Our vineyard and orchard customers can't find enough drivers, and they want diesel out of the rows. We need an autonomous electric farm tractor with four-wheel drive that a person can also drive from the seat.

1. Volume: 250 a year. Factory cost: US$60,000 at most, with no more than US$400,000 of tooling in total.
2. Rows leave 1.7 m of clear width. Nets and shed doors leave 2.6 m of height.
3. Ground clearance between the wheels: 250 mm, hitch links aside. Turning radius over the outer front tyre: 4 m at most.
4. Mass ready for work, with any ballast: 3.5 t at most.
5. Peak drive power: 52 kW. Speed: from 2 km/h or slower with the PTO at 540 rpm, up to at least 20 km/h.
6. Tow 2,500 kg up a 20% slope, and hold it there without power. The drawbar, to ISO 6489-3, carries 5 kN downward.
7. Rear PTO: 540 rpm, 25 kW continuous, running on while the tractor stops or reverses. Stub to ISO 500 type 1: 35 mm, six splines.
8. Rear hitch to ISO 730 category 1, 683 mm span. Lift 750 kg, acting 610 mm behind the lower link ends, through at least 550 mm.
9. Implement oil through 12.5 mm push-pull couplers: up to 60 l/min, and up to 160 bar.
10. Fourteen hours of light work, at about 6 kW. Traction supply of 400 V, for which our dealers are equipped. Full charge within 6 hours from 240 V, 80 A, through SAE J1772. Outlets of 110 and 220 V for 5 kW of tools.
11. Without a driver, by day or night, it must watch all sides and stop itself on a fault. Roll-over protection to the OECD code that applies.
12. Dust, mud, crop spray and pressure washing, 0 to 40 °C.

We machine, weld, paint and assemble in house. Plastics and rubber moulders, foundries, forges, sheet-metal and gear shops, electronics assemblers, and hydraulics and driveline suppliers are within reach.

**Design reasoning**

**What the slope, the day and the implement demand**

1. I allow 2,982 kg: 2,610 kg plus twelve 31 kg ballast plates. With the trailer on 20%, and 5% rolling resistance, the wheels must push 5,482 × 9.81 × (0.196 + 0.05) = 13.2 kN. The day needs 14 × 6 = 84 kWh. The implement's load acts 1,488 mm behind the rear axle, so it takes 750 × 1,488 / 2,160 = 517 kg off the front axle.

**One motor for the wheels and the PTO**

2. One liquid-cooled motor, 30 kW rated and 52 kW peak, drives both. Separate motors would simplify the gearbox, but each would have to be sized for its own worst job, with a second inverter. One motor sends its power where it is needed.

3. A single ratio loses. To reach 25 km/h at 4,200 rpm it must be 34.8:1, which gives 133 N m × 34.8 × 0.9 / 0.55 m = 7.6 kN continuous. Three speeds behind low, medium and direct ranges give nine forward gears. First gear in the direct range is 66:1 and gives 14.4 kN. With the PTO at 540 rpm the gears span 1.5 to 12.7 km/h.

4. The motor always turns one way, and an idler gives three reverse gears. An 18 mm hexagon quill runs through the hollow input shaft to the PTO clutch and a 17:67 pair, so the PTO ignores gear and direction. Range clutches slip to move off. The first-gear clutch sees 260 × 51/19 = 698 N m against its 800; in the lower ranges the inverter limits the motor's torque, so that it sees no more.

5. Bought bevel and planetary sets aside, the gears are case-hardened 16MnCr5, about 24 mm wide in mesh. The PTO pinion is the most loaded of them: 133 N m on a 21.25 mm radius is 6.3 kN, or about 350 MPa at the tooth root. At motor peak that doubles to about 680 MPa, so its life needs testing.

**The battery as counterweight**

6. Ten modules of 40 V and 8.5 kWh give 400 V and 85 kWh. Between the rails, even stood on end, they would need 10 × 268 mm = 2.7 m, against a 2.16 m wheelbase. Saddle packs beside the rails would take the steps, the oil tank and the charger's bay. Under the hood, the modules' middle lies 1,946 mm ahead of the rear axle, so 90% of their weight rests on the front one. The ballast adds another 487 kg there, nearly what the implement removes.

**A narrow spine of flat plate**

7. Two 12 mm S355 rails stand 260 mm apart, with the gearbox between them. A cast load-carrying body would need large patterns, which the tooling limit discourages. With 17.3 kN at the front axle, and no relief from the battery's weight, the window 1,085 mm behind that axle sees about 43 MPa.

**Axles and steering**

8. Wet brakes and 6:1 planetary final drives sit outside the rails. At peak, each rear wheel gets 260 × 66 × 0.9 / 2 = 7.7 kN m. In the axle shaft's 51.5 mm neck that is 287 MPa of shear, so the shaft is quenched and tempered 42CrMo4. With the differential locked, one wheel can get nearly twice that, beyond its final drive's 8 kN m, so the inverter must then halve the motor's torque limit in each gear. A 130 mm cast extension sets each wheel out to 1,524 mm overall and keeps the forging short.

9. The front axle is bought, rated at 20 kN, and rocks 8° each way. Its cylinder gives 10.8 N/mm² × 1,159 mm² = 12.5 kN, or 1.7 kN m on 135 mm arms. Standing on dry ground with an implement, the wheels need about 0.7 × 12.2 kN × 0.138 m = 1.2 kN m. At full lock the levers shrink and leave about that much, so the tractor should roll while it steers there.

**Hitch and oil**

10. Two 50/28 cylinders lift the links directly, without a rockshaft. Each pulls 17.7 N/mm² × 1,348 mm² = 23.9 kN. At full height, the worst point, they give 2 × 23.9 × 254 / 607 = 20 kN at the balls, against a 7.4 kN implement. With a 460 mm mast and the top link at 600 mm, its overhang raises that to 7.4 × 1,630 / 1,036 = 11.6 kN, by the distances from where the links' lines meet.

11. The pump has its own 12 kW motor, so flow doesn't follow traction speed.

12. The drawbar is 80 × 40 mm. At its rear bolt, 5 kN × 425 mm over 17,070 mm³ gives 124 MPa.

**Driver and machine eyes under one roof**

13. Four posts carry the roof. A rear post, 100 × 50 × 5 tube, yields fully at about 14.5 kN m when pushed fore and aft. Its upper M24 bolt then carries 87 kN and shears at 212, so the post bends first.

14. The roof holds the computer, two depth cameras, four side cameras and eight work lamps, high enough to see over the hood. A recess over the seat leaves 975 mm above the cushion.

15. The stop button opens the battery contactors and cuts the valve supply, and springs then apply the parking brakes. Each brake pedal also works its brake hydraulically, without the controller.

**A skin the tooling budget can bear**

16. The 26 shell parts are 4 mm thermoformed ASA. Injection moulds for panels over a metre long would soon use up US$400,000. Forming needs one-sided tools, and asks for draft, round corners and trimmed edges. Steel straps, bows and standoffs take the screws.

**How it is made**

- Frame, platform and battery case: laser-cut plate and sheet, sawn tube, some folds; welded and powder coated.
- Gear cases, centre housing, trumpets, hub extensions, ballast: sand cast. The cases have straight cored cavities and flat joint faces.
- Gears: turned, hobbed, case hardened, ground where bearings or needles run.
- Axle shafts: forged with their flanges. Rear wheel discs: pressed. Front discs: spun.
- Bought: motor, clutches, differential, brakes, final drives, front axle, cylinders, modules, electronics, tyres.
- Cables: 400 V runs in orange cable, mostly inside the frame. Two 12 V trunks end in fused junction boxes at the nose and the tower. Each clutch has its own oil pipe and hose.

**Order of assembly and service**

1. Weld the frame. Build the transaxle on the bench and shim its bevel set.
2. Lower the transaxle between the rails, slide it back, shim and bolt it.
3. Add rear axles, front axle, hitch and rear posts.
4. Fit power electronics, tank and controller, then the platform on ten M12 bolts.
5. Lower in the battery, on four M12 bolts, then fit the hood.
6. Add front posts, the finished roof, wheels and ballast.

The service battery slides out behind a side door. The main battery lifts up and out forward, from under the roof, once the hood is off. Clutch repairs start with removing the roof, the front posts and the platform.

**Check against the brief**

- Cost and tooling: not costed; quotes must show US$60,000 and US$400,000 at most before release. Thermoforming, cut plate and a single traction motor serve them.
- Width 1,524 mm, height 2,340 mm: met.
- Clearance: met, 279 mm under the front hub carriers.
- Turning: met by geometry, 3.47 m over the tyre. The ballast's corner sweeps about 3.9 m.
- Mass: met, 2,982 kg.
- Power and speed: met, 52 kW peak, 1.5 km/h at 540 rpm, 25 km/h at most.
- Towing: met in drive force, 14.4 kN against 13.2 in the direct range, and nearly double in medium; grip is to be tested. Drawbar load: met, 124 MPa against the steel's yield of 345.
- Holding on the slope: not met yet. It needs 483 N m at each 900 N m brake, from the springs alone, which is to be tested. Without power the front drive's clutch is open, so the rear tyres' grip must hold everything: 5,482 × 9.81 × 0.196 = 10.5 kN, with about 12 kN on their axle on the level and some 14.5 kN facing uphill, more than a farm track gives. That clutch must be spring-applied and oil-released, so that all four tyres hold; if its oil fails, the front drive then stays engaged.
- PTO: met in the direct and medium ranges, with the ISO 500 stub and about 29 kW before losses, but travel shares the same 30 kW. Not met yet in low and reverse: the inverter's limit leaves as little as 260 / 4.41 = 59 N m, or 13 kW. With the PTO on, the clutches' proportional valves must cap the wheels' torque instead. Clutch heat in long slipping is to be tested.
- Hitch: met, 750 kg through 622 mm, at a 683 mm span.
- Oil: met, 75 l/min or 177 bar, but not together. At 177 bar, 12 kW gives at most 41 l/min.
- Fourteen hours: missed. They take 84 of the 85 kWh, which leaves no real reserve; with a tenth kept back for the cells' sake, the pack lasts 85 × 0.9 / 6 = 12.75 hours. The real draw is to be tested. Would a half-hour charge at midday suit the buyer? At full rated power it runs under three hours.
- Supply: met, 400 V. Charging: met, 85 / 19.2 = 4.4 hours before losses. Outlets: met, 5.6 kW in all, though 30 A at 110 V gives only 3.3 kW.
- Driverless watching and stopping, roll-over (to OECD Code 7, as the track is 1,144 mm), weather and heat: to be tested.
- Weak spot: with ballast and no implement, an estimated 1,760 kg rests on the front axle, more than its tyres are rated for. The ballast must come off with the implement. It is easily left on, and an overloaded tyre can burst, so the front tyres and rims must be rated for 1,760 / 2 = 880 kg each.

**To be done next**

The model that follows has none of this yet:

1. Choose the clutch and check its springs' torque, before release.
2. Choose the tyres and rims, before release.
3. Get the buyer's answer on charging, before release.
4. Add the torque caps for the PTO and the locked differential, before release.
5. Get the quotes for cost and tooling, before release.

design.py (build123d, millimetres) builds the pieces and their assembly, and ends with product, the parts list, where each made piece names the folder of its shop programs. Its other words: bodies: what moves as one, the first standing still; joins: how the copies of a body hold; joints: a tree, each at 0 in the pose drawn; stops: copies that meet at the end of a range; loops: pins that close a linkage; couples: gears, screws, belts and cables; rolls: how it runs on the floor; cables: drawn only; order: each copy with the way it comes from, and how far; show: about six seconds of the product at work; along: threaded on before the wire is fixed; carries: the load of its use; yearly: how many are made in a year; spec: the ratings, loads, sizes and flows of such a product; drives: what moves each axis; tools: tool points with their payload. Part 1 of 7:

FILE: design.py
"""Narrow driver-optional electric tractor with four-wheel drive.

x to the tractor's left, y rearward, z up; the origin lies on the ground under the rear axle.
Frame plates are drawn from that datum, as on a chassis drawing; all else about its own origin.
"""

import math
from collections import defaultdict
from contextlib import contextmanager
from copy import deepcopy
from functools import cache
from itertools import combinations
from typing import NamedTuple

from build123d import *


# ---------------------------------------------------------------- main sizes

WHEELBASE = 2160
FRONT_Y = -WHEELBASE
REAR_R, REAR_WIDTH, REAR_X = 550, 380, 572  # tyre radius, width, and wheel plane
FRONT_R, FRONT_WIDTH, FRONT_X = 345, 200, 548
SKIN = 4  # wall of all formed panels
RIM_GAP, BASIN_RIM, PAD_T = 0.5, 20, 2  # behind a trimmed edge; round a recess; under a side panel
FILM = 0.1  # sealant under a plate that lies on a panel
SQUEEZED = 0.8  # what is left of a rubber seal's thickness
RUN_ON = 12  # how far a forming tool's walls run past the trim line
CLEAR = {3: 3.4, 4: 4.5, 5: 5.5, 6: 6.6, 8: 9, 10: 11, 12: 13.5, 14: 15.5, 16: 17.5, 24: 26}
PITCH = {3: 0.5, 4: 0.7, 5: 0.8, 6: 1, 8: 1.25, 10: 1.5, 12: 1.75, 14: 2, 16: 2, 20: 2.5, 24: 3}

BACKLASH, SPLINE_PLAY, SLIP, TIGHT = 0.25, 0.15, 0.03, 0.015

# ---------------------------------------------------------------- places and outlines

X, Y, Z = Vector(1, 0, 0), Vector(0, 1, 0), Vector(0, 0, 1)
SIDES = (1, -1)  # left, right
CUT = Mode.SUBTRACT


def sin(degrees):
    return math.sin(math.radians(degrees))


def cos(degrees):
    return math.cos(math.radians(degrees))


def tan(degrees):
    return math.tan(math.radians(degrees))


def at(point, up=Z, right=None):
    """The place whose z runs along up and whose x runs along right."""
    up = Vector(up).normalized()
    right = Vector(right) if right is not None else Y if abs(up.X) > 0.9 else X
    return Plane(Vector(point), right - up * right.dot(up), up).location


def along(place, z):
    return place * Pos(0, 0, z)


def lengthwise(x):
    """For a plate drawn in (y, z), its thickness rising from x."""
    return at((x, 0, 0), X, Y)


def crosswise(y):
    """For a plate drawn in (x, z), its thickness running forward from y."""
    return at((0, y, 0), -Y, X)


def both(points):
    """The points and their mirror images about x = 0, in order round an outline."""
    return [*points, *((-p[0], *p[1:]) for p in reversed(points) if p[0])]


def grid(xs, ys):
    return [(x, y) for x in xs for y in ys]


def circle_of(count, diameter, start=0.0):
    turns = (start + k * 360 / count for k in range(count))
    return [(diameter / 2 * cos(a), diameter / 2 * sin(a)) for a in turns]


def rectangle(x0, x1, y0, y1, r=0):
    return [(x0, y0, r), (x1, y0, r), (x1, y1, r), (x0, y1, r)]


def sized(d, centres):
    return [(x, y, d) for x, y in centres]


def moved_in(corners, by, closed=True):
    """The corners of a line, each edge shifted to its left; inward, if it is closed anticlockwise."""
    points = [Vector(*p[:2]) for p in corners]
    lefts = [Z.cross(b - a).normalized() for a, b in zip(points, points[1:] + points[:1])]
    before, after = (lefts[-1:] + lefts[:-1], lefts) if closed else (lefts[:1] + lefts[:-1], lefts[:-1] + lefts[-2:-1])
    moved = (p + (m + n) * (by / (1 + m.dot(n))) for p, m, n in zip(points, before, after))
    return [(p.X, p.Y) for p in moved]


def rings(corners, steps):
    """An anticlockwise outline at each (inset, height)."""
    return [(x, y, z) for inset, z in steps for x, y in moved_in(corners, inset)]


def outline(corners):
    """A face through corners (x, y) or (x, y, radius)."""
    points, arcs = [Vector(*p[:2]) for p in corners], []
    for before, here, after, corner in zip(points[-1:] + points[:-1], points, points[1:] + points[:1], corners):
        r, u, v = corner[2] if len(corner) > 2 else 0, (before - here).normalized(), (after - here).normalized()
        half = u.get_angle(v) / 2
        arcs.append((here + u * (r / tan(half)), here + (u + v).normalized() * (r / sin(half) - r), here + v * (r / tan(half))))
    edges = []
    for (start, crown, end), following in zip(arcs, arcs[1:] + arcs[:1]):
        if (end - start).length > 1e-6:
            edges.append(Edge.make_three_point_arc(start, crown, end))
        if (following[0] - end).length > 1e-6:
            edges.append(Edge.make_line(end, following[0]))
    face = Face(Wire(edges))
    return face if face.normal_at().Z > 0 else -face


def disc(d, x=0.0, y=0.0):
    return Pos(x, y) * Face(Wire.make_circle(d / 2))


# ---------------------------------------------------------------- features


def rod(d, start, end):
    way = Vector(end) - Vector(start)
    return Solid.make_cylinder(d / 2, way.length, Plane(at(start, way)))


def prism(corners, z0, z1):
    return Solid.extrude(Pos(0, 0, z0) * (corners if isinstance(corners, Face) else outline(corners)), (0, 0, z1 - z0))


def block(x0, x1, y0, y1, z0, z1, r=0):
    """A box, all its edges rounded by r."""
    box = prism(rectangle(x0, x1, y0, y1), z0, z1)
    return box.fillet(r, box.edges()) if r else box


def pins(d, centres, z0, z1):
    return [rod(d, (x, y, z0), (x, y, z1)) for x, y in centres]


def hexagon(across_flats, z0, z1):
    return prism(circle_of(6, across_flats / cos(30)), z0, z1)


def lathed(profile):
    """A profile of corners (radius, z) or (radius, z, fillet), turned about z."""
    return Solid.revolve(Plane.XZ * outline(profile), 360, Axis.Z)


def sleeve(bore, d, z0, z1, edge=0.5):
    """The profile of a ring with chamfered edges."""
    a, b = bore / 2, d / 2
    return [(a, z0 + edge), (a + edge, z0), (b - edge, z0), (b, z0 + edge), (b, z1 - edge), (b - edge, z1), (a + edge, z1), (a, z1 - edge)]


def built(*bodies, less=()):
    """A part of the bodies, less the cuts."""
    with BuildPart() as part:
        add(list(bodies))
        if less:
            add(list(less), mode=CUT)
    return part.part


def plate(corners, thickness, holes=(), windows=(), less=()):
    """A flat plate on z = 0, with holes (x, y, d) and windows."""
    with BuildPart() as part:
        with BuildSketch():
            add(outline(corners))
            if holes or windows:
                add([*(disc(d, x, y) for x, y, d in holes), *map(outline, windows)], mode=CUT)
        extrude(amount=thickness)
        if less:
            add(list(less), mode=CUT)
    return part.part


def hollow_section(w, h, wall, length, less=()):
    """A length of rectangular tube along z."""
    with BuildPart() as part:
        with BuildSketch():
            RectangleRounded(w, h, 2 * wall)
            RectangleRounded(w - 2 * wall, h - 2 * wall, wall, mode=CUT)
        extrude(amount=length)
        if less:
            add(list(less), mode=CUT)
    return part.part


class Fold(NamedTuple):
    """Bent sheet: the corners of one face in (x, y), with the metal on its left, and the inside radius."""
    path: list
    thickness: float
    radius: float


def strip(fold):
    """The section of a Fold, as corners with their radii."""
    path, t, r = fold
    points = [Vector(*p) for p in path]
    lefts = [(b - a).cross(c - b).Z > 0 for a, b, c in zip(points, points[1:], points[2:])]
    near = [(*p, k) for p, k in zip(path, [0, *(r + t * left for left in lefts), 0])]
    far = [(*p, k) for p, k in zip(moved_in(path, t, closed=False), [0, *(r + t * (not left) for left in lefts), 0])]
    return near + far[::-1]


def folded(fold, z0, z1, less=()):
    with BuildPart() as part:
        with BuildSketch(Plane.XY.offset(z0)):
            add(outline(strip(fold)))
        extrude(amount=z1 - z0)
        if less:
            add(list(less), mode=CUT)
    return part.part


# ---------------------------------------------------------------- sculpted bodies


class Lump(NamedTuple):
    """A convex body: its facets as (point, outward normal), and the radius that blends them."""
    facets: list
    blend: float


def hull(corners, blend):
    """The Lump that is stretched over these corners."""
    facets = {}
    for a, b, c in combinations(corners, 3):
        u, v = ([p - q for p, q in zip(point, a)] for point in (b, c))
        normal = [u[k - 2] * v[k - 1] - u[k - 1] * v[k - 2] for k in range(3)]
        size = math.hypot(*normal)
        if size > 1 and not any({a, b, c} <= members for members in facets):
            heights = [sum((p - q) * n for p, q, n in zip(point, a, normal)) / size for point in corners]
            if max(heights) < 0.05 or min(heights) > -0.05:
                members = frozenset(p for p, h in zip(corners, heights) if abs(h) < 0.05)
                facets[members] = (Vector(a), Vector(*normal) / (size if max(heights) < 0.05 else -size))
    return Lump(list(facets.values()), blend)


def solid_of(lump, inset=0.0, rim=None):
    """The Lump, less a skin of that thickness. A facet that lies on the rim plane moves back, so the walls run on."""
    if callable(lump):
        return lump(inset)
    body = Solid.make_box(8000, 8000, 8000, Plane((-4000, -4000, -3000)))
    for point, normal in lump.facets:
        point, normal = Vector(point), Vector(normal).normalized()
        on_rim = rim is not None and normal.dot(rim.z_dir) < -0.999 and abs(rim.to_local_coords(point).Z) < 1
        body = body.split(Plane(point + normal * (RUN_ON if on_rim else -lump.blend), z_dir=normal), Keep.BOTTOM)
    return body.offset_3d([], lump.blend - inset, kind=Kind.ARC)


def pebble(corners, blend):
    return solid_of(hull(corners, blend))


def facet_near(lump, point, way):
    """Where a line through point, coming in along way, meets the Lump, and the normal there."""
    point, way = Vector(point), Vector(way)
    facing = [(Vector(p), Vector(n).normalized()) for p, n in lump.facets if Vector(n).dot(way) < -1e-6]
    run, normal = max((((p - point).dot(n) / way.dot(n), n) for p, n in facing), key=lambda hit: hit[0])
    return point + way * run, normal


def seat_on(lump, point, way):
    """The place on a panel's face, with its x level."""
    point, normal = facet_near(lump, point, way)
    return at(point, normal, Z.cross(normal) if abs(normal.Z) < 0.9 else Y)


def sunk(seat, corners, depth, slope=30):
    """The dent with this floor, so deep under a seat, whose walls rise at that slope."""
    points = [*rings(corners, [(0, -depth), (-(depth + 7) / tan(slope), 7)]), (*corners[0][:2], 60)]
    return hull([tuple(Plane(seat).from_local_coords(p)) for p in points], 10)


def facet(a, b, c):
    """Through three points that run anticlockwise, as seen from outside."""
    return Vector(a), (Vector(b) - Vector(a)).cross(Vector(c) - Vector(a))


def flipped(v):
    return Vector(-v.X, v.Y, v.Z)


def symmetric(facets, blend):
    """The Lump of these facets and their mirror images."""
    return Lump(facets + [(flipped(Vector(p)), flipped(Vector(n))) for p, n in facets if Vector(n).X], blend)


class Panel(NamedTuple):
    """A thermoformed shell. It is drawn off its tool along the rim plane's z, and built on that plane."""
    rim: Plane
    lumps: list  # Lumps, or functions that build a body under a skin of some thickness
    dents: list = []
    open_past: list = []  # planes at which the walls are sawn off
    flange: list = []  # the routed outline of a flat flange on the rim plane
    arch: list = []  # a line along which the face is routed away
    raised: list = []  # lumps that stand in a dent
    crease: float = 0  # the tool's radius where the lumps meet
    swells: list = []  # lumps that rise gently out of the others, and need no such radius
    basins: list = []  # dents with a rounded rim
    edge: list = []  # the outline to which it is routed, as seen along z


def hollow_edges(body):
    sides = defaultdict(list)
    for face in body.faces():
        for edge in face.edges():
            sides[edge].append(face.normal_at(edge @ 0.5))
    return [edge for edge, (a, *_, b) in sides.items() if a.get_angle(b) > 1 and body.is_inside(edge @ 0.5 + (a - b).normalized() / 2)]


def skin(panel, inset):
    """The body under a Panel's outer face (inset 0) or under its inner face (inset SKIN)."""
    with BuildPart() as body:
        for lump in panel.lumps:
            add(solid_of(lump, inset, panel.rim))
        if panel.crease:
            split(bisect_by=panel.rim.offset(1 - RUN_ON))
            fillet(hollow_edges(body.part), panel.crease - SKIN + inset)
        for dent in panel.basins:
            add(solid_of(dent, -inset), mode=CUT)
            fillet(body.edges(Select.NEW), BASIN_RIM - inset)
        for lump in panel.swells:
            add(solid_of(lump, inset, panel.rim))
        for dent in panel.dents:
            add(solid_of(dent, -inset), mode=CUT)
        for lump in panel.raised:
            add(solid_of(lump, inset, panel.rim))
    return panel.rim.location.inverse() * body.part


def shell(panel, holes=()):
    """The trimmed Panel, less holes that are given where it sits on the tractor."""
    local = panel.rim.location.inverse()
    with BuildPart() as part:
        add(skin(panel, 0))
        if panel.flange:
            add(prism(panel.flange, 0, SKIN))
        add(skin(panel, SKIN), mode=CUT)
        split(bisect_by=Plane.XY)
        for plane in panel.open_past:
            split(bisect_by=Plane(local * plane.location), keep=Keep.BOTTOM)
        if panel.arch:
            add(prism(panel.arch, -1, 500), mode=CUT)
        if panel.edge:
            add(prism(panel.edge, -1, 500), mode=Mode.INTERSECT)
        if holes:
            add([local * hole for hole in holes], mode=CUT)
    return part.part


def opposite(part):
    """The other hand of a piece that is built on a side plane."""
    with BuildPart() as other:
        add(mirror(part, Plane.YZ, mode=Mode.PRIVATE))
    return other.part


def other_side(plane):
    return Plane(flipped(plane.origin), -flipped(plane.x_dir), flipped(plane.z_dir))


# ---------------------------------------------------------------- holes and teeth


def spots(points, up, place=Location()):
    """Seats of screw heads: z points out of the work."""
    return [place * at(p, up) for p in points]


def on(place, centres, height=0.0, up=Z):
    """spots(), at centres (x, y) of a piece."""
    return spots([(x, y, height) for x, y, *_ in centres], up, place)


def seen_from(place, seats):
    return [place.inverse() * seat for seat in seats]


def under(place, seats):
    """Where the seats lie on a plate."""
    return [(seat.position.X, seat.position.Y) for seat in seen_from(place, seats)]


def bores(seats, d, start, end):
    """Cuts under each seat, between two depths."""
    return [seat * rod(d, (0, 0, -start), (0, 0, -end)) for seat in seats]


def tap_drill(d):
    return round(d - PITCH[d], 1)


def blind(seats, d, depth):
    """Holes that end in the drill's point."""
    hole = lathed([(0, 0), (0, -depth - d / 2 / tan(59)), (d / 2, -depth), (d / 2, 0)])
    return [seat * hole for seat in seats]


def tapped(seats, d, start, depth):
    """Blind threads, with the tap drill's run past them."""
    core, end = tap_drill(d) / 2, start + depth + 2.5 * PITCH[d]
    hole = lathed([(0, -start), (0, -end - core / tan(59)), (core, -end), (core, -start - depth), (d / 2, -start - depth), (d / 2, -start)])
    return [seat * hole for seat in seats]


def threads(seats, d, start, end, male=False):
    return [{"male": male, "d": d, "pitch": PITCH[d], "from": list((seat * Pos(0, 0, -start)).position), "to": list((seat * Pos(0, 0, -end)).position)} for seat in seats]


class Teeth(NamedTuple):
    module: float
    count: int
    start: float
    end: float

    @property
    def tip(self):
        return self.module * (self.count + 2) / 2

    @property
    def minor(self):
        """The bore of a hub, before it is broached to these teeth."""
        return self.module * (self.count - 2)

    @property
    def step(self):
        """Its step on a shaft."""
        return 2 * self.tip, self.end


def tooth_outline(teeth, backlash=BACKLASH, more=0.0):
    """Involute teeth at 20 degrees, one of them on +x; `more` is added at tip and root."""
    m, n = teeth.module, teeth.count
    pitch, tip = m * n / 2, teeth.tip + more
    base, root = pitch * cos(20), pitch - 1.25 * m + more

    def flank(r, middle, way):
        roll = math.acos(min(base / r, 1))
        turn = middle + way * ((math.pi * m / 2 - backlash) / (2 * pitch) + tan(20) - math.radians(20) - math.tan(roll) + roll)
        return Vector(r * math.cos(turn), r * math.sin(turn))

    low, edges = max(base, root), []
    for k in range(n):
        middle, after = 2 * math.pi * k / n, 2 * math.pi * (k + 1) / n
        edges += [Edge.make_three_point_arc(*(flank(r, middle, way) for r in (low, (low + tip) / 2, tip))) for way in SIDES]
        edges += [Edge.make_line(flank(tip, middle, -1), flank(tip, middle, 1)), Edge.make_line(flank(root, middle, 1), flank(root, after, -1))]
        edges += [Edge.make_line(flank(root, middle, way), flank(low, middle, way)) for way in SIDES if low - root > 1e-3]
    face = Face(Wire(edges))
    return face if face.normal_at().Z > 0 else -face


def tooth_gaps(teeth):
    return prism(disc(2 * teeth.tip + 2).cut(tooth_outline(teeth)).faces()[0], teeth.start, teeth.end)


def spline_section(teeth):
    """The hole of a hub that slides on these teeth."""
    return tooth_outline(teeth, BACKLASH - SPLINE_PLAY, SPLINE_PLAY)


def spline_hole(teeth, z0, z1):
    return prism(spline_section(teeth), z0, z1)


def journals(start, steps, edge=0.5):
    """The profile of a shaft from z = start, through steps of (diameter, end)."""
    profile, z = [(0, start)], start
    for (before, _), (d, end), (after, _) in zip([(0, 0)] + steps, steps, steps[1:] + [(0, 0)]):
        profile += [(d / 2 - edge, z), (d / 2, z + edge)] if d - before > 3 * edge else [(d / 2, z)]
        profile += [(d / 2, end - edge), (d / 2 - edge, end)] if d - after > 3 * edge else [(d / 2, end)]
        z = end
    return profile + [(0, z)]


def bored(profile, d):
    """A shaft's profile, with a hole right through."""
    return [(max(r, d / 2), z) for r, z in profile]


def in_mesh(turn, count, other, way):
    """The turn of a gear of `other` teeth that lies along `way` from one of `count` teeth, and meshes with it."""
    angle = math.degrees(math.atan2(way.Y, way.X))
    return angle + 180 - (180 - (angle - turn) * count) / other


def bevel_cone(radius, distance, face):
    """The pitch cone of a bought bevel gear, its apex at the origin, eased for backlash."""
    near, ease = distance * (1 - face), 0.4 / math.hypot(radius, distance)
    return [(radius * (1 - face) - ease * distance, near + ease * radius), (radius - ease * distance, distance + ease * radius)]


# ---------------------------------------------------------------- sizes: roof

ROOF_Z, ROOF_X, ROOF_EDGE, UNDER_Z, ROOF_MIDDLE = 2108, 657, 2134, 2032, -425
ROOF_PLAN = both([(330, -1700), (ROOF_X, -1300), (ROOF_X, 450), (330, 850)])
ROOF_CORNER_SLOPE, ROOF_SIDE_SLOPE = 18, 36


def roof_facets():
    """An upright rim, shoulders that slope up from it, and a shallow crown."""
    slopes = (ROOF_CORNER_SLOPE, ROOF_SIDE_SLOPE, ROOF_CORNER_SLOPE, 12) * 2
    facets = [((0, 0, ROOF_Z), -Z), ((0, 0, 2244), Z), *(((s * 549, 0, 2211), (s * 0.11, 0, 1)) for s in SIDES)]
    for a, b, slope in zip(ROOF_PLAN, ROOF_PLAN[1:] + ROOF_PLAN[:1], slopes):
        out = (Vector(*b) - Vector(*a)).cross(Z).normalized()
        facets += [((*a, ROOF_Z), out * cos(4) + Z * sin(4)), ((*a, ROOF_EDGE), out * sin(slope) + Z * cos(slope))]
    return facets


def roof_hump(way):
    """Over the front antenna (way 1), or the rear one. Its facets are given by their run from the roof's middle."""
    facets = [((0, 0, ROOF_Z), (0, 0, -1)), ((0, 1291, ROOF_Z), (0, 1, 0.15)), ((0, 1281, 2172), (0, 0.316, 1)), ((0, 520, 2340), (0, 0.03, 1)), ((0, 520, 2340), (0, -0.81, 1))]
    facets += [((250, 775, 2332), (1, 0.22, 1)), ((250, 520, 2340), (1, 0.03, 1))]
    return symmetric([((x, ROOF_MIDDLE - way * run, z), (a, -way * b, c)) for (x, run, z), (a, b, c) in facets], 36)


ROOF_BODY = Lump(roof_facets(), 36)
ROOF_SADDLE = hull(both([(400, -800, 2226), (400, -50, 2226), (280, -620, 2262), (280, -200, 2262), (400, -800, ROOF_Z), (400, -50, ROOF_Z)]), 22)
ROOF_PODS = [hull([(s * x, y, z) for x, y, z in [(668, -780, ROOF_Z), (668, 90, ROOF_Z), (666, -772, 2146), (666, 82, 2146), (566, -690, 2224), (566, 0, 2224), (480, -690, 2190), (480, 0, 2190), (480, -780, ROOF_Z), (480, 90, ROOF_Z)]], 24) for s in SIDES]
ROOF_LUMPS, DIMPLE_DEPTH = [ROOF_BODY, *map(roof_hump, SIDES), *ROOF_PODS, ROOF_SADDLE], 6
# Both ends of the roof are open, as a slot over a lip. The air that cools the computer passes through a grille in each.
ROOF_END, GRILLE_RUN, GRILLE_T, GRILLE_ARM_X, GRILLE_ARM_T, LIP_FOOT, LIP_HALF, LIP_MITRE = 1271, 1255, 3, 240, 8, ROOF_Z + 1, 321, 32  # runs from the roof's middle
LIP_SECTION, LIP_SCREWS = [(0, 0), (38, 0), (38, 5), (22, 19), (0, 22)], grid((-260, 0, 260), [LIP_FOOT + 10])
ROOF_ENDS = [Pos(0, ROOF_MIDDLE) * Rot(0, 0, turn) for turn in (0, 180)]
CORNER_DIMPLE, SCREW_DIMPLE = rectangle(-18, 18, -11, 11), circle_of(8, 24, 22.5)  # their floors, round the screws' heads

UNDER_PLAN = both([(300, -1625), (649, -1262), (649, 412), (300, 775)])
UNDER_EAVES = hull(rings(ROOF_PLAN, [(3, ROOF_Z), (108, 2080)]), 30)
UNDER_BODY = hull(rings(UNDER_PLAN, [(0, ROOF_Z), (52, UNDER_Z)]), 22)
UNDER_KEEL = hull(both([(470, -1330, 2045), (470, 230, 2045), (270, -1230, 1996), (270, 130, 1996), (470, -1330, ROOF_Z), (470, 230, ROOF_Z)]), 30)
POD_FRONT = hull(both([(316, -1670, ROOF_Z), (262, -1578, 1996), (244, -1180, 1996), (312, -1120, ROOF_Z)]), 22)
POD_REAR = hull(both([(316, 820, ROOF_Z), (262, 728, 1996), (244, 490, 1996), (312, 430, ROOF_Z)]), 22)
HEADROOM_Z, HEADROOM_PLAN = 2090, rectangle(-300, 300, -370, 200)  # a recess over the seat leaves 975 above the cushion
HEADROOM = hull(rings(HEADROOM_PLAN, [(0, HEADROOM_Z), (-30, 1940)]), 20)
UNDERSIDE = Panel(Plane((0, 0, ROOF_Z), X, -Z), [UNDER_EAVES, UNDER_BODY, UNDER_KEEL, POD_FRONT, POD_REAR], crease=20, basins=[HEADROOM])

# ---------------------------------------------------------------- sizes: hood

HOOD_SPLIT, HOOD_REAR, HOOD_FOOT, HOOD_RECESS, HOOD_WAIST, HOOD_FRONT = 300, -1152, 968, 522, 1190, -2602
HOOD_FALL, HOOD_DRAFT, HOOD_TUMBLE = 0.115, 0.06, 0.12  # slopes: of the long top forward and outward, and of the side above the waist
HOOD_SLOPE = Plane(at((HOOD_SPLIT, -1900, 1338), (HOOD_DRAFT, -HOOD_FALL, 1), (HOOD_FALL, HOOD_DRAFT, 0)))  # the long top, with its x level
BROW = Plane(at((HOOD_SPLIT, -2652, 1252), (0.1, -0.72, 0.68)))
HOOD_BACK, BROW_Z = Plane(at((HOOD_SPLIT, HOOD_REAR, HOOD_WAIST), (0.22, 1, 0))), 1153
BROW_R, BROW_EDGE_R, HOOD_BACK_R = 42, 10, 40


def on_hood(x, y, above=0):
    """A point over the long top."""
    return x, y, HOOD_SLOPE.origin.Z + (y - HOOD_SLOPE.origin.Y) * HOOD_FALL - (x - HOOD_SPLIT) * HOOD_DRAFT + above


# Sections of the hood's side: y, the top's height at the split, its slope outward, the half width at the waist, the shoulder's radius
HOOD_ROWS = [(-1100, 1419, 0.25, 534, 105), (-1200, 1421, 0.25, 535, 105), (-1300, 1422, 0.255, 536, 105), (-1400, 1422, 0.265, 537, 105), (-1500, 1420, 0.275, 537, 103),
             (-1600, 1411, 0.27, 537, 100), (-1700, 1389, 0.205, 537, 96), (-1800, 1358, 0.11, 537, 92)]
HOOD_ROWS += [(y, on_hood(HOOD_SPLIT, y)[2], HOOD_DRAFT, width, radius)
              for y, width, radius in zip(range(-1900, -2801, -100), (537, 537, 537, 537, 537, 536, 535, 532, 527, 520), (88, 85, 82, 78, 74, 69, 64, 59, 55, 52))]


def hood_section(row, inset):
    """From the split over the shoulder and down the side, in one curve."""
    y, top, slope, width, radius = row
    root, foot, steps = HOOD_SPLIT - RUN_ON - 8, HOOD_FOOT - 60, 26
    knee = (top - (width - HOOD_SPLIT + HOOD_WAIST * HOOD_TUMBLE) * slope) / (1 - slope * HOOD_TUMBLE)
    corners = [(root, foot), (width + 3, foot), (width, min(HOOD_WAIST, knee - 110), 500), (width - (knee - HOOD_WAIST) * HOOD_TUMBLE, knee, radius), (root, top + (HOOD_SPLIT - root) * slope)]
    line = Wire([edge for edge in outline(corners).edges() if edge.center().X > root + 1 and edge.center().Y > foot + 1])
    way = 1 if (line @ 0).X > (line @ 1).X else -1
    points = [line @ (k / steps) + Z.cross(line % (k / steps)) * (way * inset) for k in range(steps + 1)][::way]
    heel = Vector(points[-1].X, foot - 25)
    return crosswise(y) * Wire([Edge.make_spline(points, parameters=list(range(steps + 1))), Edge.make_line(points[-1], heel), Edge.make_line(heel, points[0])])


def skin_edges(part):
    """The edges that the last cut has left on the hood's outer face."""
    return ShapeList(edge for edge in part.edges(Select.NEW) if edge.center().X > HOOD_SPLIT and edge.bounding_box().max.Z > HOOD_FOOT).sort_by(Axis.Z)


LAMP_POCKET = Lump([((HOOD_SPLIT, HOOD_FRONT, 0), (-0.05, 1, 0)), ((HOOD_SPLIT, 0, BROW_Z), (-0.04, 0, 1)), ((0, -3000, 0), -Y), ((0, 0, 700), -Z), ((100, 0, 0), -X), ((700, 0, 0), X)], 14)
RECESS_RISE, RECESS_TOP, RECESS_EDGE_R = tan(20), 1134, 12
HOOD_DENTS = [hull([(x, y, z) for y, z, x in rings(corners, [(0, HOOD_RECESS), (-90, HOOD_RECESS + 90 * RECESS_RISE), (-90, 700)])], 20) for corners in (
    [(-2800, 800), (-1700, 800), (-1700, RECESS_TOP), (-2800, RECESS_TOP)],
    [(-2400, 810), (-1324, 810), (-1378, 1046), (-1517, 1212), (-1958, 1212)])]
# The notch at the hood's rear foot is formed as a recess, as the panel is too long for the router
RECESS_EDGE = Vector(HOOD_RECESS - RECESS_EDGE_R, HOOD_FRONT + 11 + RECESS_EDGE_R, RECESS_TOP)  # two facets break the edge between recess and pocket
HOOD_DENTS += [Lump([*((RECESS_EDGE + Vector(cos(a), -sin(a)) * RECESS_EDGE_R, (-cos(a), sin(a), rise * cos(a))) for rise in (0, RECESS_RISE)),
                     ((0, 0, 800), -Z), ((0, 0, 1150), Z), ((700, 0, 0), X), ((0, -2620, 0), -Y)], 6) for a in (30, 60)]


@cache
def hood_form(inset):
    """The lofted side, rounded off at its back and its brow."""
    with BuildPart() as body:
        add(Solid.make_loft([hood_section(row, inset) for row in HOOD_ROWS]))
        for plane, radius in ((HOOD_BACK, HOOD_BACK_R), (BROW, BROW_R)):
            add(plane.location * block(-2000, 2000, -2000, 2000, -inset, 1000), mode=CUT)
            fillet(skin_edges(body), radius - inset)
        add(solid_of(LAMP_POCKET, -inset), mode=CUT)
        fillet(skin_edges(body), BROW_EDGE_R - inset)
    return body.part


HOOD_NOTCH = sunk(at((539, -1266, 1000), X), [(-18, -70), (18, -70), (18, 50), (-2, 50)], 10, 22)
HOOD_SIDE = Panel(Plane(lengthwise(HOOD_SPLIT)), [hood_form], [*HOOD_DENTS, HOOD_NOTCH], [Plane((0, 0, HOOD_FOOT), X, -Z)])


def on_side(corners, steps):
    """rings(), for an outline in (y, z) and heights along x."""
    return [(x, y, z) for y, z, x in rings(corners, steps)]


SIDE_X = HOOD_RECESS + PAD_T
SIDE_OUTLINE = [(-2609, 970, 4), (-1368, 970, 6), (-1385, 1044, 40), (-1521, 1206, 30), (-1955, 1206, 14), (-2038, 1130, 14), (-2609, 1130, 4)]
SIDE_LEDGE = hull(on_side([(-2580, 998), (-1640, 998), (-1585, 1040), (-1606, 1082), (-2580, 1082)], [(0, SIDE_X), (20, SIDE_X + 23)]), 12)
SIDE_GILL = hull(on_side([(-1985, 1116), (-1565, 1116), (-1580, 1182), (-1925, 1182)], [(0, SIDE_X), (18, SIDE_X + 15)]), 12)
SIDE_PANEL = Panel(Plane(lengthwise(SIDE_X)), [SIDE_LEDGE, SIDE_GILL], flange=SIDE_OUTLINE)


SEAM, LID_TOP, LID_FOOT, LID_FRONT = 1.5, 1440, 1378, -1716
LID_BODY = symmetric([((0, 0, LID_TOP), Z), ((HOOD_SPLIT, 0, 1421), (0.25, 0, 1)), ((HOOD_SPLIT, -1600, 1412), (0.22, -0.22, 1)), ((0, -1590, LID_TOP), (0, -0.22, 1)), ((0, -1090, LID_TOP), (0, 0.5, 1)), ((0, 0, 900), -Z)], 200)
LID_BLISTERS = [hull([(s * x, y, z) for x, y, z in rings(rectangle(116, 224, -1706, -1580), [(0, 1392)]) + [(141, -1680, 1428), (199, -1680, 1424), (143, -1604, 1443), (197, -1604, 1439)]], 8) for s in SIDES]
LID = Panel(Plane.XY.offset(LID_FOOT), [LID_BODY], swells=LID_BLISTERS, open_past=[*(Plane(at((s * (HOOD_SPLIT - SEAM), 0, 0), X * s)) for s in SIDES), Plane(at((0, HOOD_REAR, 0), Y)), Plane(crosswise(LID_FRONT))])

# The dark centre is one shell: a scoop between two rails, which spread into the wings and flare out over the brows.
# Its lip lies on rubber washers, and a tongue at its back is screwed down under the lid.
CENTRE_TILT, SCOOP_SLOPE, LIP, CENTRE_X, TONGUE_Z = 13.6, 18, SKIN + SQUEEZED, HOOD_SPLIT - SEAM, 1376
CENTRE_RIM = Plane((0, -1706, 1340), X, (0, -sin(CENTRE_TILT), cos(CENTRE_TILT)))


def centre_foot(x, y):
    return (x, y, CENTRE_RIM.origin.Z + (y - CENTRE_RIM.origin.Y) * tan(CENTRE_TILT))


def scoop_floor(x, y):
    return (x, y, 1365 + (y + 1950) * tan(SCOOP_SLOPE))


def both_hands(lump):
    return [lump, Lump([(flipped(Vector(p)), flipped(Vector(n))) for p, n in lump.facets], lump.blend)]


CENTRE_FOOT = (CENTRE_RIM.origin, -CENTRE_RIM.z_dir)
SCOOP = hull(both([centre_foot(280, -1880), centre_foot(280, -2788), scoop_floor(270, -1935), scoop_floor(270, -2786)]), 12)
CENTRE_CROWN = hull(both([centre_foot(306, -1707), centre_foot(170, -1698), centre_foot(262, -2090), (296, -1724, 1384), (170, -1724, 1411), (268, -1925, 1370), (170, -1925, 1380)]), 20)
CENTRE_TONGUE = hull(both([centre_foot(160, -1630), centre_foot(280, -1770), (148, -1646, TONGUE_Z), (254, -1770, TONGUE_Z)]), 13)
CENTRE_RAMP = hull(both([centre_foot(172, -1660), centre_foot(270, -1765), (184, -1694, TONGUE_Z), (204, -1724, TONGUE_Z + 21), (204, -1765, TONGUE_Z + 21)]), 13)
CENTRE_DECK = Lump([CENTRE_FOOT, (on_hood(HOOD_SPLIT, 0, LIP), HOOD_SLOPE.z_dir), (BROW.origin + BROW.z_dir * LIP, BROW.z_dir), ((HOOD_SPLIT, -2783, 1080), (0.13, -0.9, 0.43)),
                    (centre_foot(252, -2000), (-1, -0.05, 0.2)), (centre_foot(480, -2000), (1, -0.05, 0.2)), (centre_foot(0, -1800), (0, 0.9, 0.43))], 12)
RAIL_BROW, RAIL_KNEE, RAIL_NOSE, FLARE_TIP = (272, -2660, 1263), (272, -2756, 1163), (272, -2790, 1088), (346, -2733, 1161)
CENTRE_RAIL = Lump([CENTRE_FOOT, ((272, -1740, 1392), (0.16, -0.085, 1)), (RAIL_BROW, (0.08, -0.195, 1)), (RAIL_KNEE, (0, -0.72, 0.69)), (RAIL_NOSE, (0, -0.91, 0.41)),
                    (centre_foot(303, -2000), (1, -0.015, 0.06)), facet(on_hood(282, -2600, LIP), on_hood(293, -1900, LIP), on_hood(266, -1900, LIP + 29)),
                    facet(scoop_floor(203, -1950), scoop_floor(160, -2760), (244, -2430, 1310)), (centre_foot(0, -1712), (0, 0.93, 0.37))], 14)
RAIL_COVE = Lump([CENTRE_FOOT, facet(scoop_floor(194, -1950), scoop_floor(151, -2760), Vector(scoop_floor(234, -1950)) + Z * 20), (centre_foot(246, -1950), (1, -0.053, 0.06)),
                  (scoop_floor(0, -2774), (0, -0.72, 0.69)), (scoop_floor(0, -1880), (0, 0.9, 0.43)), ((272, -1740, 1384), (0.16, -0.085, 1)), (Vector(scoop_floor(0, -1950)) + Z * 12, (0, -tan(SCOOP_SLOPE), 1))], 10)
CENTRE_FLARE = Lump([CENTRE_FOOT, (RAIL_BROW, (0.3, -0.2, 1)), facet(RAIL_BROW, RAIL_KNEE, FLARE_TIP), facet(RAIL_KNEE, RAIL_NOSE, FLARE_TIP),
                     (centre_foot(258, -2700), (-1, -0.05, 0.2)), (centre_foot(450, -2700), (1, -0.05, 0.9)), (centre_foot(0, -2600), (0, 0.7, 0.7))], 12)
WING_FACE = Plane(at(on_hood(360, -2335, LIP), (0.25, -0.48, 1), HOOD_SLOPE.x_dir))
WING = Lump([(on_hood(HOOD_SPLIT, 0, -30), -HOOD_SLOPE.z_dir), (WING_FACE.origin, WING_FACE.z_dir), ((284, -2200, 1344), (0.15, -0.09, 1)), (on_hood(433, -2200, LIP), (1, -0.07, 0.7)),
             facet(on_hood(433, -2080, LIP), on_hood(CENTRE_X, -1910, LIP), on_hood(290, -2000, 44)), (on_hood(232, -2200), (-1, -0.03, 0.2))], 12)
CENTRE_EDGE = [(centre_foot(CENTRE_X, -1620), 0), (on_hood(CENTRE_X, -1895), 30), (on_hood(440, -2070), 30), (on_hood(440, -2365), 14), (on_hood(CENTRE_X, -2438), 12),
               (on_hood(CENTRE_X, -2652), 20), ((347, -2737, 1163), 14), (centre_foot(294, -2786), 14), (centre_foot(294, -2815), 0)]
CENTRE = Panel(CENTRE_RIM, [SCOOP, CENTRE_CROWN, CENTRE_TONGUE, CENTRE_RAMP, *(lump for half in (CENTRE_RAIL, RAIL_COVE, CENTRE_DECK, CENTRE_FLARE, WING) for lump in both_hands(half))],
               edge=both([(*tuple(CENTRE_RIM.to_local_coords(Vector(point)))[:2], r) for point, r in CENTRE_EDGE[::-1]]))

# ---------------------------------------------------------------- sizes: nose

NOSE_Y, BUMPER_RIM, BUMPER_FACE, INSERT_FACE = -2616, -2690, -2835, -2780


def on_front(corners, steps):
    """rings(), for an outline in (x, z) and heights along y."""
    return [(x, y, z) for x, z, y in rings(corners, steps)]


BUMPER_BODY = hull(both([(555, BUMPER_RIM, 880), (522, BUMPER_RIM, 972), (555, BUMPER_RIM, 735), (455, BUMPER_RIM, 574),
                         (548, -2732, 872), (320, -2712, 970), (320, -2772, 876), (548, -2732, 742), (452, -2738, 618), (320, -2772, 618), (320, -2715, 577)]), 14)
BUMPER_RING = hull(both([(275, BUMPER_RIM, 1002), (345, BUMPER_RIM, 885), (352, BUMPER_RIM, 735), (262, BUMPER_RIM, 570),
                         (258, -2790, 996), (318, -2812, 880), (326, -2812, 742), (244, -2812, 590), (272, -2812, 965)]), 14)
BUMPER_DISH = hull(on_front(both([(196, 672), (248, 760), (242, 868), (218, 895)]), [(0, -2780), (-120, -2842)]) + [(0, -3100, 780)], 20)
BUMPER_BOSS = hull(both([(236, -2785, 962), (284, -2775, 884), (280, -2770, 756), (196, -2770, 672), (222, BUMPER_FACE, 880), (240, BUMPER_FACE, 862), (236, BUMPER_FACE, 772), (215, BUMPER_FACE, 752),
                         (230, BUMPER_RIM, 968), (292, BUMPER_RIM, 886), (288, BUMPER_RIM, 752), (200, BUMPER_RIM, 666)]), 12)
BUMPER_RECESSES = [hull([(s * x, y + (x - 320) * 40 / 228, z) for x, z, y in rings([(358, 644), (438, 644), (520, 752), (520, 852), (372, 852), (376, 738)], [(0, -2766), (-30, -2780)])] + [(s * 440, -2830, 760)], 8) for s in SIDES]
BUMPER_CREASE = [(364, 904), (390, 904), (484, 938), (484, 944), (364, 944)]  # the floor of a wedge under each headlamp, as seen from the front

INSERT_BODY = hull(on_front(both([(282, 1004), (296, 1076)]), [(0, -2730), (4, INSERT_FACE)]), 9)
INSERT_SLOT = hull(on_front(both([(150, 1026), (138, 1056)]), [(0, INSERT_FACE + 4), (-36, INSERT_FACE - 12)]) + [(0, -2900, 1040)], 10)
INSERT = Panel(Plane(crosswise(-2730)), [INSERT_BODY], [INSERT_SLOT])

LAMP_X, LAMP_Z, LAMP_W, LAMP_H, LAMP_R = 410, 1063, 176, 148, 44
BEZEL_X, BEZEL_H, BEZEL_DRAFT, BEZEL_SWEEP, BEZEL_FRONT, BEZEL_CORNER, BEZEL_EDGE_R = 529, 178, 3, 5, -2722, 42, 8
BEZEL_SIDE = at((BEZEL_X, NOSE_Y, LAMP_Z), (cos(BEZEL_DRAFT), -sin(BEZEL_DRAFT), 0), -Y)


def bezel_form(inset):
    """It wraps round the hood's corner, under the brow."""
    inner, lean, depth, back = HOOD_SPLIT + 2, tan(BEZEL_DRAFT), NOSE_Y - BEZEL_FRONT, NOSE_Y + 2 * RUN_ON
    sweep = (BEZEL_X - inner - 2 * depth * lean) * tan(BEZEL_SWEEP)
    plan = [(inner - 2 * RUN_ON * lean, back), (inner + depth * lean, BEZEL_FRONT), (BEZEL_X - (depth - sweep) * lean, BEZEL_FRONT + sweep), (BEZEL_X + 2 * RUN_ON * lean, back)]
    with BuildPart() as body:
        add(prism([(*p, r and r - inset) for p, r in zip(moved_in(plan, inset), (0, 12, BEZEL_CORNER, 0))], LAMP_Z - BEZEL_H, LAMP_Z + BEZEL_H))
        for s in SIDES:
            add(at((0, NOSE_Y, LAMP_Z + s * BEZEL_H / 2), (0, -sin(BEZEL_DRAFT), s * cos(BEZEL_DRAFT))) * block(-1000, 1000, -500, 500, -inset, 500), mode=CUT)
            fillet([edge for edge in body.edges(Select.NEW).sort_by(Axis.X) if edge.center().Y < NOSE_Y], BEZEL_EDGE_R - inset)
    return body.part


BEZEL = Panel(Plane(crosswise(NOSE_Y - RIM_GAP)), [bezel_form], arch=rectangle(LAMP_X - LAMP_W / 2 - 1, LAMP_X + LAMP_W / 2 + 1, LAMP_Z - LAMP_H / 2 - 1, LAMP_Z + LAMP_H / 2 + 1, LAMP_R + 1))
BEZEL_SCREWS, BEZEL_LUG_T = grid([26], (-26, 26)), 6
CHEEK_BODY = hull(on_side([(-2688, 712), (-2612, 712), (-2458, 966), (-2688, 966)], [(0, 528), (3, 556)]), 9)
CHEEK = Panel(Plane(lengthwise(528)), [CHEEK_BODY])

PACK_COVER_BODY = hull(on_side([(-2542, 822), (-1226, 822), (-1226, 964), (-2455, 964)], [(0, 515), (2, 531), (13, 545)]), 12)
PACK_COVER_GROOVE = hull(on_side([(-2430, 886), (-1640, 886), (-1615, 922), (-2408, 922)], [(0, 540), (-36, 558)]) + [(650, -2000, 900)], 16)
PACK_COVER = Panel(Plane(lengthwise(515)), [PACK_COVER_BODY], [PACK_COVER_GROOVE])
BAY_COVER_BODY = hull(on_side([(-1775, 622), (-1272, 622), (-1272, 700), (-1735, 700)], [(0, 472), (4, 500)]), 10)
BAY_COVER = Panel(Plane(lengthwise(472)), [BAY_COVER_BODY])

# ---------------------------------------------------------------- sizes: driver's station

FENDER_ROOT, FENDER_X, FENDER_TAIL, FENDER_FOOT, CONSOLE_X, CONSOLE_TOP, CONSOLE_TAIL = 300, 622, 440, 360, 519, 1314, 215
FENDER_LINE = [(-665, 280), (510, 280), (510, 858), (345, 1216), (-215, 1216), (-380, 1150), (-665, 810)]
FENDER_BODY = hull(on_side(FENDER_LINE, [(0, FENDER_ROOT), (15, 592), (36, FENDER_X)]), 18)
FENDER_ARCH = [(-578, 300), (470, 300), (470, 960), (409, 960, 8), (332, 1126, 30), (-190, 1126, 150), (-322, 1072, 150), (-578, 772, 150)]
FENDER = Panel(Plane(lengthwise(FENDER_ROOT + RIM_GAP)), [FENDER_BODY], open_past=[Plane((0, 0, FENDER_FOOT), X, -Z), Plane((0, FENDER_TAIL, 0), X, Y)], arch=FENDER_ARCH)
CONSOLE_LINE, CONSOLE_FACE = ([(-540, 860), (290, 860), (290, CONSOLE_TOP), (nose, CONSOLE_TOP), (-540, knee)] for nose, knee in ((-505, 1150), (-420, 1090)))
CONSOLE_BODY = hull(on_side(CONSOLE_LINE, [(0, FENDER_ROOT), (8, 460)]) + on_side(CONSOLE_FACE, [(10, 500), (23, CONSOLE_X)]), 16)
CONSOLE_ARCH = [(-517, 900), (300, 900), (300, 1207), (-213, 1207, 30), (-375, 1142, 30), (-517, 972)]
CONSOLE = Panel(Plane(lengthwise(FENDER_ROOT + RIM_GAP)), [CONSOLE_BODY], open_past=[Plane((0, 0, 977), X, -Z), Plane((0, CONSOLE_TAIL, 0), X, Y)], arch=CONSOLE_ARCH)

FIREWALL_Y, COLUMN_RISE = -1146, 30
WHEEL_CENTRE, COLUMN_WAY = Vector(0, -690, 1480), Vector(0, cos(COLUMN_RISE), sin(COLUMN_RISE))
COLUMN_UP = X.cross(COLUMN_WAY)
DASH_NECK, SHROUD_LENGTH = WHEEL_CENTRE - COLUMN_WAY * 225, 168
DASH_BACK = hull(both([(296, FIREWALL_Y, 950), (296, FIREWALL_Y, 1418), (215, FIREWALL_Y, 1436), (274, -1093, 960), (274, -1093, 1396), (205, -1093, 1412)]), 18)
DASH_ROOT = ((0, FIREWALL_Y, 0), -Y)
DASH_BINNACLE = symmetric([DASH_ROOT, ((222, FIREWALL_Y, 1430), (1, 0.17, -0.09)), ((222, FIREWALL_Y, 1430), (0.8, 0.12, 0.58)), ((0, FIREWALL_Y, 1512), (0, 0.05, 1)),
                           ((0, -950, 1400), (0, 0.9, 0.43)), ((0, -950, 1400), (0, 0.96, -0.28)), ((0, FIREWALL_Y, 1230), (0, 0.22, -1))], 20)
DASH_TOWER = symmetric([DASH_ROOT, ((165, FIREWALL_Y, 940), (1, 0.08, 0.03)), ((150, FIREWALL_Y, 1492), (0.75, 0.21, 0.62)), ((0, FIREWALL_Y, 1492), (0, 0.03, 1)),
                        ((140, -880, 1090), (0.91, 0.4, 0.06)), ((0, FIREWALL_Y, 940), (0, 0.07, -1)), ((0, -905, 958), (0, 0.94, -0.35)), (DASH_NECK, COLUMN_WAY), ((0, -930, 1446), (0, 0.55, 0.83))], 20)
DASH = Panel(Plane((0, FIREWALL_Y, 0), X, Y), [DASH_BACK, DASH_BINNACLE, DASH_TOWER], open_past=[Plane((0, 0, 1015), X, -Z), Plane(crosswise(FIREWALL_Y + RIM_GAP))], crease=10)
SHROUD_RIM = Plane(at(DASH_NECK, COLUMN_WAY, -X))
SHROUD_BODY = hull([tuple(SHROUD_RIM.from_local_coords(p)) for p in both([(62, 50, 0), (62, -40, 0), (44, -146, 0), (51, 41, SHROUD_LENGTH), (51, -44, SHROUD_LENGTH)])], 20)
SHROUD, SHROUD_SCREWS = Panel(SHROUD_RIM, [SHROUD_BODY], flange=both([(52, -151, 24), (82, -60, 60), (82, 60, 20)])), grid((-72, 72), (-40, 24))
CAP_TOP = 1456
CAP_BODY = hull(both([(197, -1090, LID_TOP), (156, -1100, 1510), (156, -1150, 1510), (197, -1160, LID_TOP), (146, -1190, 1502), (176, -1310, 1458), (186, -1330, LID_TOP)]), 18)
CAP_TONGUE = hull(both([(186, -1250, LID_TOP), (168, -1545, LID_TOP), (176, -1260, CAP_TOP), (156, -1522, CAP_TOP)]), 12)
CAP = Panel(Plane.XY.offset(LID_TOP), [CAP_BODY, CAP_TONGUE], open_past=[Plane((0, FIREWALL_Y - 2, 0), X, Y)])

# ---------------------------------------------------------------- sizes: frame

RAIL_IN, RAIL_T, DECK_Z, RAIL_FOOT, TAIL_Y, FRAME_FRONT = 130, 12, 790, 330, 200, -2610
SHIM_T = 2  # shims take up the weldment's scatter beside all that is bolted between the rails
RAIL_OUT, SHIM_X = RAIL_IN + RAIL_T, RAIL_IN - SHIM_T
INPUT_Z, PROP_Z, ROCK, BEAM_D = 655, 430, 8, 96
ROCK_STOP = round(PROP_Z + (BEAM_D / 2 + RAIL_OUT * sin(ROCK)) / cos(ROCK), 1)
RAIL = [(FRAME_FRONT, 350), (-2545, 350, 20), (-2450, ROCK_STOP, 40), (-1850, ROCK_STOP, 100), (-1320, RAIL_FOOT, 100), (TAIL_Y, RAIL_FOOT), (TAIL_Y, DECK_Z), (FRAME_FRONT, DECK_Z)]
RAIL_WINDOWS = [rectangle(-1175, -1075, 560, 740, 25), rectangle(-1700, -1330, 660, 740, 30), rectangle(-2560, -2360, 590, 720, 40)]
BULKHEAD_T, BULKHEAD_YS, SHELF_T, SHELF_Z, SHELF_Y, SHELF_LENGTH = 10, (-1195, -1840), 6, 516, -1520, 360
BEARER_W, BEARER_H, BEARER_X, FLOOR_BOLT_X = 50, 30, 242, 442
LONG_BEARERS, SHORT_BEARERS = (-700, -1090), (-30, -1222, -2538)
OUTRIGGER, FOOT_Y, FOOT_Z, FOOT_W, FOOT_H, FOOT_PLATE_T = 120, -1200, 452, 170, 216, 20
FOOT_BOLTS = grid((-58, 0, 58), (-80, 80))
PLATE_T, TOWER_T, TOWER_X, TOWER_TOP, REAR_PLATE_TOP, TOWER_BACK_Y = 15, 12, 197, 1590, 1190, 306
TOWER_CHEEK_T, TOWER_CHEEK_FRONT = 20, 90  # in a roll-over the rear post bends, before the cheek's neck over the lift cylinder does
TOWER_HOLE, GUSSET_HOLE, TOWER_FRONT, TOWER_RIB_ZS = (174, 1400, 30), (150, 900, 30), 135, (1000, REAR_PLATE_TOP - TOWER_T)
HANGER_T, HANGER_Y, HANGER_BOLT_ZS, TRUNNION_D, BUSH_D, BUSH_FLANGE = 25, 116, (520, 555, 590), 70, 80, 4
HANGER_BOLTS = grid([FRONT_Y + s * (HANGER_Y + HANGER_T / 2) for s in SIDES], HANGER_BOLT_ZS)
HANGER = both([(50, -60, 30), (SHIM_X, 62, 20), (SHIM_X, HANGER_BOLT_ZS[-1] + 18 - PROP_Z, 5)])
GREASE_SEAT = at((0, HANGER[0][1], HANGER_T / 2), -Y)
BUSH_SEAT, BUSH_BORE = BUSH_D + 0.05, TRUNNION_D + 0.12  # pressed in, the bore closes by 0.04 and leaves 0.16 round the trunnion
BUSH = [(BUSH_BORE / 2, -BUSH_FLANGE + 1), (BUSH_BORE / 2 + 1, -BUSH_FLANGE), (48, -BUSH_FLANGE), (48, 0), (BUSH_SEAT / 2, 0), (BUSH_SEAT / 2, HANGER_T - 1), (BUSH_D / 2 - 0.5, HANGER_T), (BUSH_BORE / 2, HANGER_T)]
# Each bay has a door for its outer wall: behind it are the service battery and the breakers on the right, the fuse box on the left
BAY_X, BAY_Z, BAY_FRONT, BAY_REAR, BAY_T = 470, 620, -1760, -1270, 4
BAY_IN, DOOR_LUG_W, DOOR_LUG_T, DOOR_SCREW_ZS = BAY_X - BAY_T, 20, 10, (718, 774)
DOOR_LUG_YS = (BAY_FRONT + BAY_T + DOOR_LUG_W / 2, BAY_REAR - BAY_T - DOOR_LUG_W / 2)
BAY_COVER_SCREWS = [(-1700, 661), (-1330, 661)]
NOSE_T, NOSE_SIDE, EARTH_AT = 6, 526, (-1235, 690)
CHEEK_SCREWS = [(-2560, 930), (-2575, 835)]
BUMPER_SCREWS, INSERT_SCREWS = grid((-188, 188), (780, 854)), [(-256, 1040), (256, 1040)]
STANDOFF_D, SHORT, MIDDLE = 16, 26, 49  # tapped bosses
STAY_T, STAY_R, STAY_W, STAY_EAR = 5, 6, 35, 15  # folded brackets: their ear is flat so far each way from its screw

# ---------------------------------------------------------------- sizes: ballast

CARRIER, CARRIER_Y, CARRIER_Z, CARRIER_X, RECEIVER, TUBE_WALL = 80, -2705, 438, 100, 70, 6
SADDLE_T, SADDLE_W, EAR_X, EAR_T, RECEIVER_LENGTH, RECEIVER_PIN = 20, 120, 83, 12, 165, 130
RECEIVER_Z = CARRIER_Z + (CARRIER + RECEIVER) / 2 + SADDLE_T
BALLAST_T, BALLAST_H, BALLAST_REAR, BALLAST_FRONT, BALLAST_COUNT = 68, 200, 72, -320, 6
BALLAST_X = CARRIER_X + PLATE_T
BALLAST_END = BALLAST_X + BALLAST_COUNT * BALLAST_T
TIE_ROD_AT = (-75, 0)  # from the carrier's middle

# ---------------------------------------------------------------- sizes: gearbox
# Along the shafts z runs forward from the inner face of the middle plate, and +x is up.
# The motor drives the range box (low, medium, direct and reverse), and that the three speeds: nine gears forward and three back.
# With 540 rpm at the PTO they give 1.5, 2.1, 2.9; 3.3, 4.7, 6.3; 6.7, 9.4 and 12.7 km/h, and 2.0, 2.8 and 3.7 backward.
# A quill runs from the motor's shaft through the hollow input shaft, so the PTO turns the same way in every gear.
# Every gear has a wet multi-plate clutch. Those of the ranges slip to move off, stop and reverse, while motor and PTO keep their speed.

GEARBOX_Y, GEARBOX_LENGTH, COVER_T, GEARBOX_X, GEARBOX_FOOT, GEARBOX_TOP, GEARBOX_WALL = -155, 200, 25, 118, 328, 762, 24
CENTRE_T, RANGE_LENGTH = 40, 228
RANGE_START = GEARBOX_LENGTH + CENTRE_T
RANGE_END = RANGE_START + RANGE_LENGTH
COVER_FACE = RANGE_END + COVER_T
MODULE, FACE, CLUTCH_LENGTH, COLLAR, DRIVE_CIRCLE, FLOAT = 3, 24, 30, 6, 84, 0.2
SPEEDS, DROP, PTO_PAIR = ((19, 51), (24, 46), (29, 41)), (37, 43), (17, 67)
MEDIUM, LOW, IDLER_TEETH = SPEEDS[2], (17, 53), 19  # the medium pair's counts serve for the return pair, and its wheel for reverse too
BEVEL, FINAL_RATIO, FRONT_PAIRS = (10, 41), 6, ((10, 41), (12, 19), (12, 24))
STATIONS = [COLLAR + k * (FACE + CLUTCH_LENGTH) for k in range(4)]  # three speeds, then the drop to the front axle
RETURN_Z, MEDIUM_Z, LOW_Z, REVERSE_Z = (RANGE_START + z for z in STATIONS)
BEARINGS = {"205": (25, 52, 15), "206": (30, 62, 16), "207": (35, 72, 17), "208": (40, 80, 18), "209": (45, 85, 19), "212": (60, 110, 22), "6006": (30, 55, 13), "32010": (50, 80, 20)}
BEARING_KINDS = {"6006": "deep groove ball bearing", "32010": "taper roller bearing"}  # the others have cylindrical rollers, type NUP
GEARBOX_SCREWS = [*grid((-106, 106), (385, 490, 600, 705)), (0, 340), (0, 750)]
GEARBOX_DOWELS, HOUSING_DOWELS = [(-106, 437), (106, 652)], [(106, 545), (-106, 652)]
HOUSING_SCREWS = grid((-85, -42, 42, 85), (411, 726))
MOUNT_BOLTS = grid([GEARBOX_Y - GEARBOX_LENGTH - CENTRE_T / 2], [z - 10 for z in HANGER_BOLT_ZS])  # through the rails, into the centre plate
MOTOR_SCREWS, MOTOR_D, MOTOR_LENGTH, MOTOR_PILOT = grid((-88, 88), (-88, 88)), 210, 400, 80
RUN_OUT = 12.5  # a neck behind each spline lets the hob out
PLATE_CLUTCH, SOCKET_DEPTH, SOCKET_DRILLED, FRONT_CLUTCH_Z, PTO_CLUTCH_Y = 63.5, 28, 36, 238, -137  # a plate clutch's length, and where each begins
QUILL_HEX, QUILL_BORE, PILOT_Z = 18, 24, 256.5
QUILL_START, QUILL_END = GEARBOX_Y - PTO_CLUTCH_Y - SOCKET_DEPTH + 0.5, PILOT_Z + SOCKET_DEPTH - 0.5
NEEDLES, PILOT_NEEDLES, IDLER_NEEDLES = (55, 60, 20), (35, 40, 13), (30, 35, 20)


def pinion_at(count, start):
    return Teeth(MODULE, count, start, start + FACE)


INPUT_TEETH, PINION_SPLINE, RETURN_SPLINE = pinion_at(SPEEDS[0][0], COLLAR), Teeth(1.25, 38, STATIONS[1] + RUN_OUT, GEARBOX_LENGTH), Teeth(1.25, 28, 218 + RUN_OUT, PILOT_Z - 1.5)
INPUT_SHAFT = bored(journals(-17, [(35 + TIGHT, 0), (44, COLLAR), INPUT_TEETH.step, (48, 45), (56, STATIONS[1]), (43.5, PINION_SPLINE.start), PINION_SPLINE.step, (40 + TIGHT, 218), (31.5, RETURN_SPLINE.start), RETURN_SPLINE.step]), QUILL_BORE)
BEVEL_SPLINE, MAIN_SPLINE = Teeth(1.25, 33, -57, -26 - RUN_OUT), Teeth(1.25, 34, COLLAR + FACE + RUN_OUT, GEARBOX_LENGTH)
OUTPUT_SHAFT = journals(BEVEL_SPLINE.start, [BEVEL_SPLINE.step, (38, -26), (45 + TIGHT, 0), (54, 1.5), (64, COLLAR), (45, COLLAR + FACE), (39, MAIN_SPLINE.start), MAIN_SPLINE.step, (35 + TIGHT, 217)])
DROP_SPLINE, DRUM_SPLINE = Teeth(1.25, 28, STATIONS[3] + RUN_OUT, GEARBOX_LENGTH), Teeth(1, 26, 216 + RUN_OUT, FRONT_CLUTCH_Z + SOCKET_DEPTH)
DROP_SHAFT = journals(-16, [(30 + TIGHT, 0), (40, STATIONS[3]), (31.5, DROP_SPLINE.start), DROP_SPLINE.step, (30 + TIGHT, 216), (23, DRUM_SPLINE.start), DRUM_SPLINE.step])
DIRECT_SPLINE, MOTOR_SPLINE = MAIN_SPLINE._replace(start=RETURN_Z + FACE, end=MEDIUM_Z - RUN_OUT), Teeth(1, 26, RANGE_END + 16 + RUN_OUT, COVER_FACE + 27)
MEDIUM_TEETH, LOW_TEETH = pinion_at(MEDIUM[0], MEDIUM_Z), Teeth(MODULE, LOW[0], LOW_Z, REVERSE_Z + FACE)  # the long pinion drives low gear and the idler
MOTOR_SHAFT = journals(PILOT_Z, [(PILOT_NEEDLES[0] - SLIP, DIRECT_SPLINE.start), DIRECT_SPLINE.step, (39, MEDIUM_Z), MEDIUM_TEETH.step, (42, LOW_Z), LOW_TEETH.step, (38, RANGE_END), (30 + TIGHT, RANGE_END + 16), (23, MOTOR_SPLINE.start), MOTOR_SPLINE.step])
COUNTER_TEETH, COUNTER_SPLINE = pinion_at(MEDIUM[0], RETURN_Z), MAIN_SPLINE._replace(start=MEDIUM_Z + FACE + RUN_OUT, end=RANGE_END - COLLAR)
COUNTERSHAFT = journals(RANGE_START - 17, [(35 + TIGHT, RANGE_START), (44, RETURN_Z), COUNTER_TEETH.step, (64, MEDIUM_Z), (45, MEDIUM_Z + FACE), (39, COUNTER_SPLINE.start), COUNTER_SPLINE.step, (35 + TIGHT, RANGE_END + 17)])
HUB_SPLINE, YOKE_SPLINE = Teeth(1, 26, DRUM_SPLINE.end + 3, FRONT_CLUTCH_Z + PLATE_CLUTCH - RUN_OUT), Teeth(1, 26, COVER_FACE + 3 + RUN_OUT, COVER_FACE + 52)
FRONT_SHAFT = journals(HUB_SPLINE.start, [HUB_SPLINE.step, (23, HUB_SPLINE.end + RUN_OUT), (38, RANGE_END), (30 + TIGHT, COVER_FACE + 3), (23, YOKE_SPLINE.start), YOKE_SPLINE.step])
GEAR_SLEEVE, THRUST_RING = sleeve(2 * MAIN_SPLINE.tip + 0.1, NEEDLES[0] - SLIP, 0, FACE), sleeve(35.1, 46.6, 0, COLLAR)


def apex(base, a, b):
    """The third corner of a triangle on the line from the origin to (-base, 0), with sides a and b."""
    run = (a**2 - b**2 + base**2) / (2 * base)
    return Vector(-run, math.sqrt(a**2 - run**2))


IDLER_AT = apex(INPUT_Z - REAR_R, MODULE * (LOW[0] + IDLER_TEETH) / 2, MODULE * (IDLER_TEETH + MEDIUM[1]) / 2)  # from the motor shaft
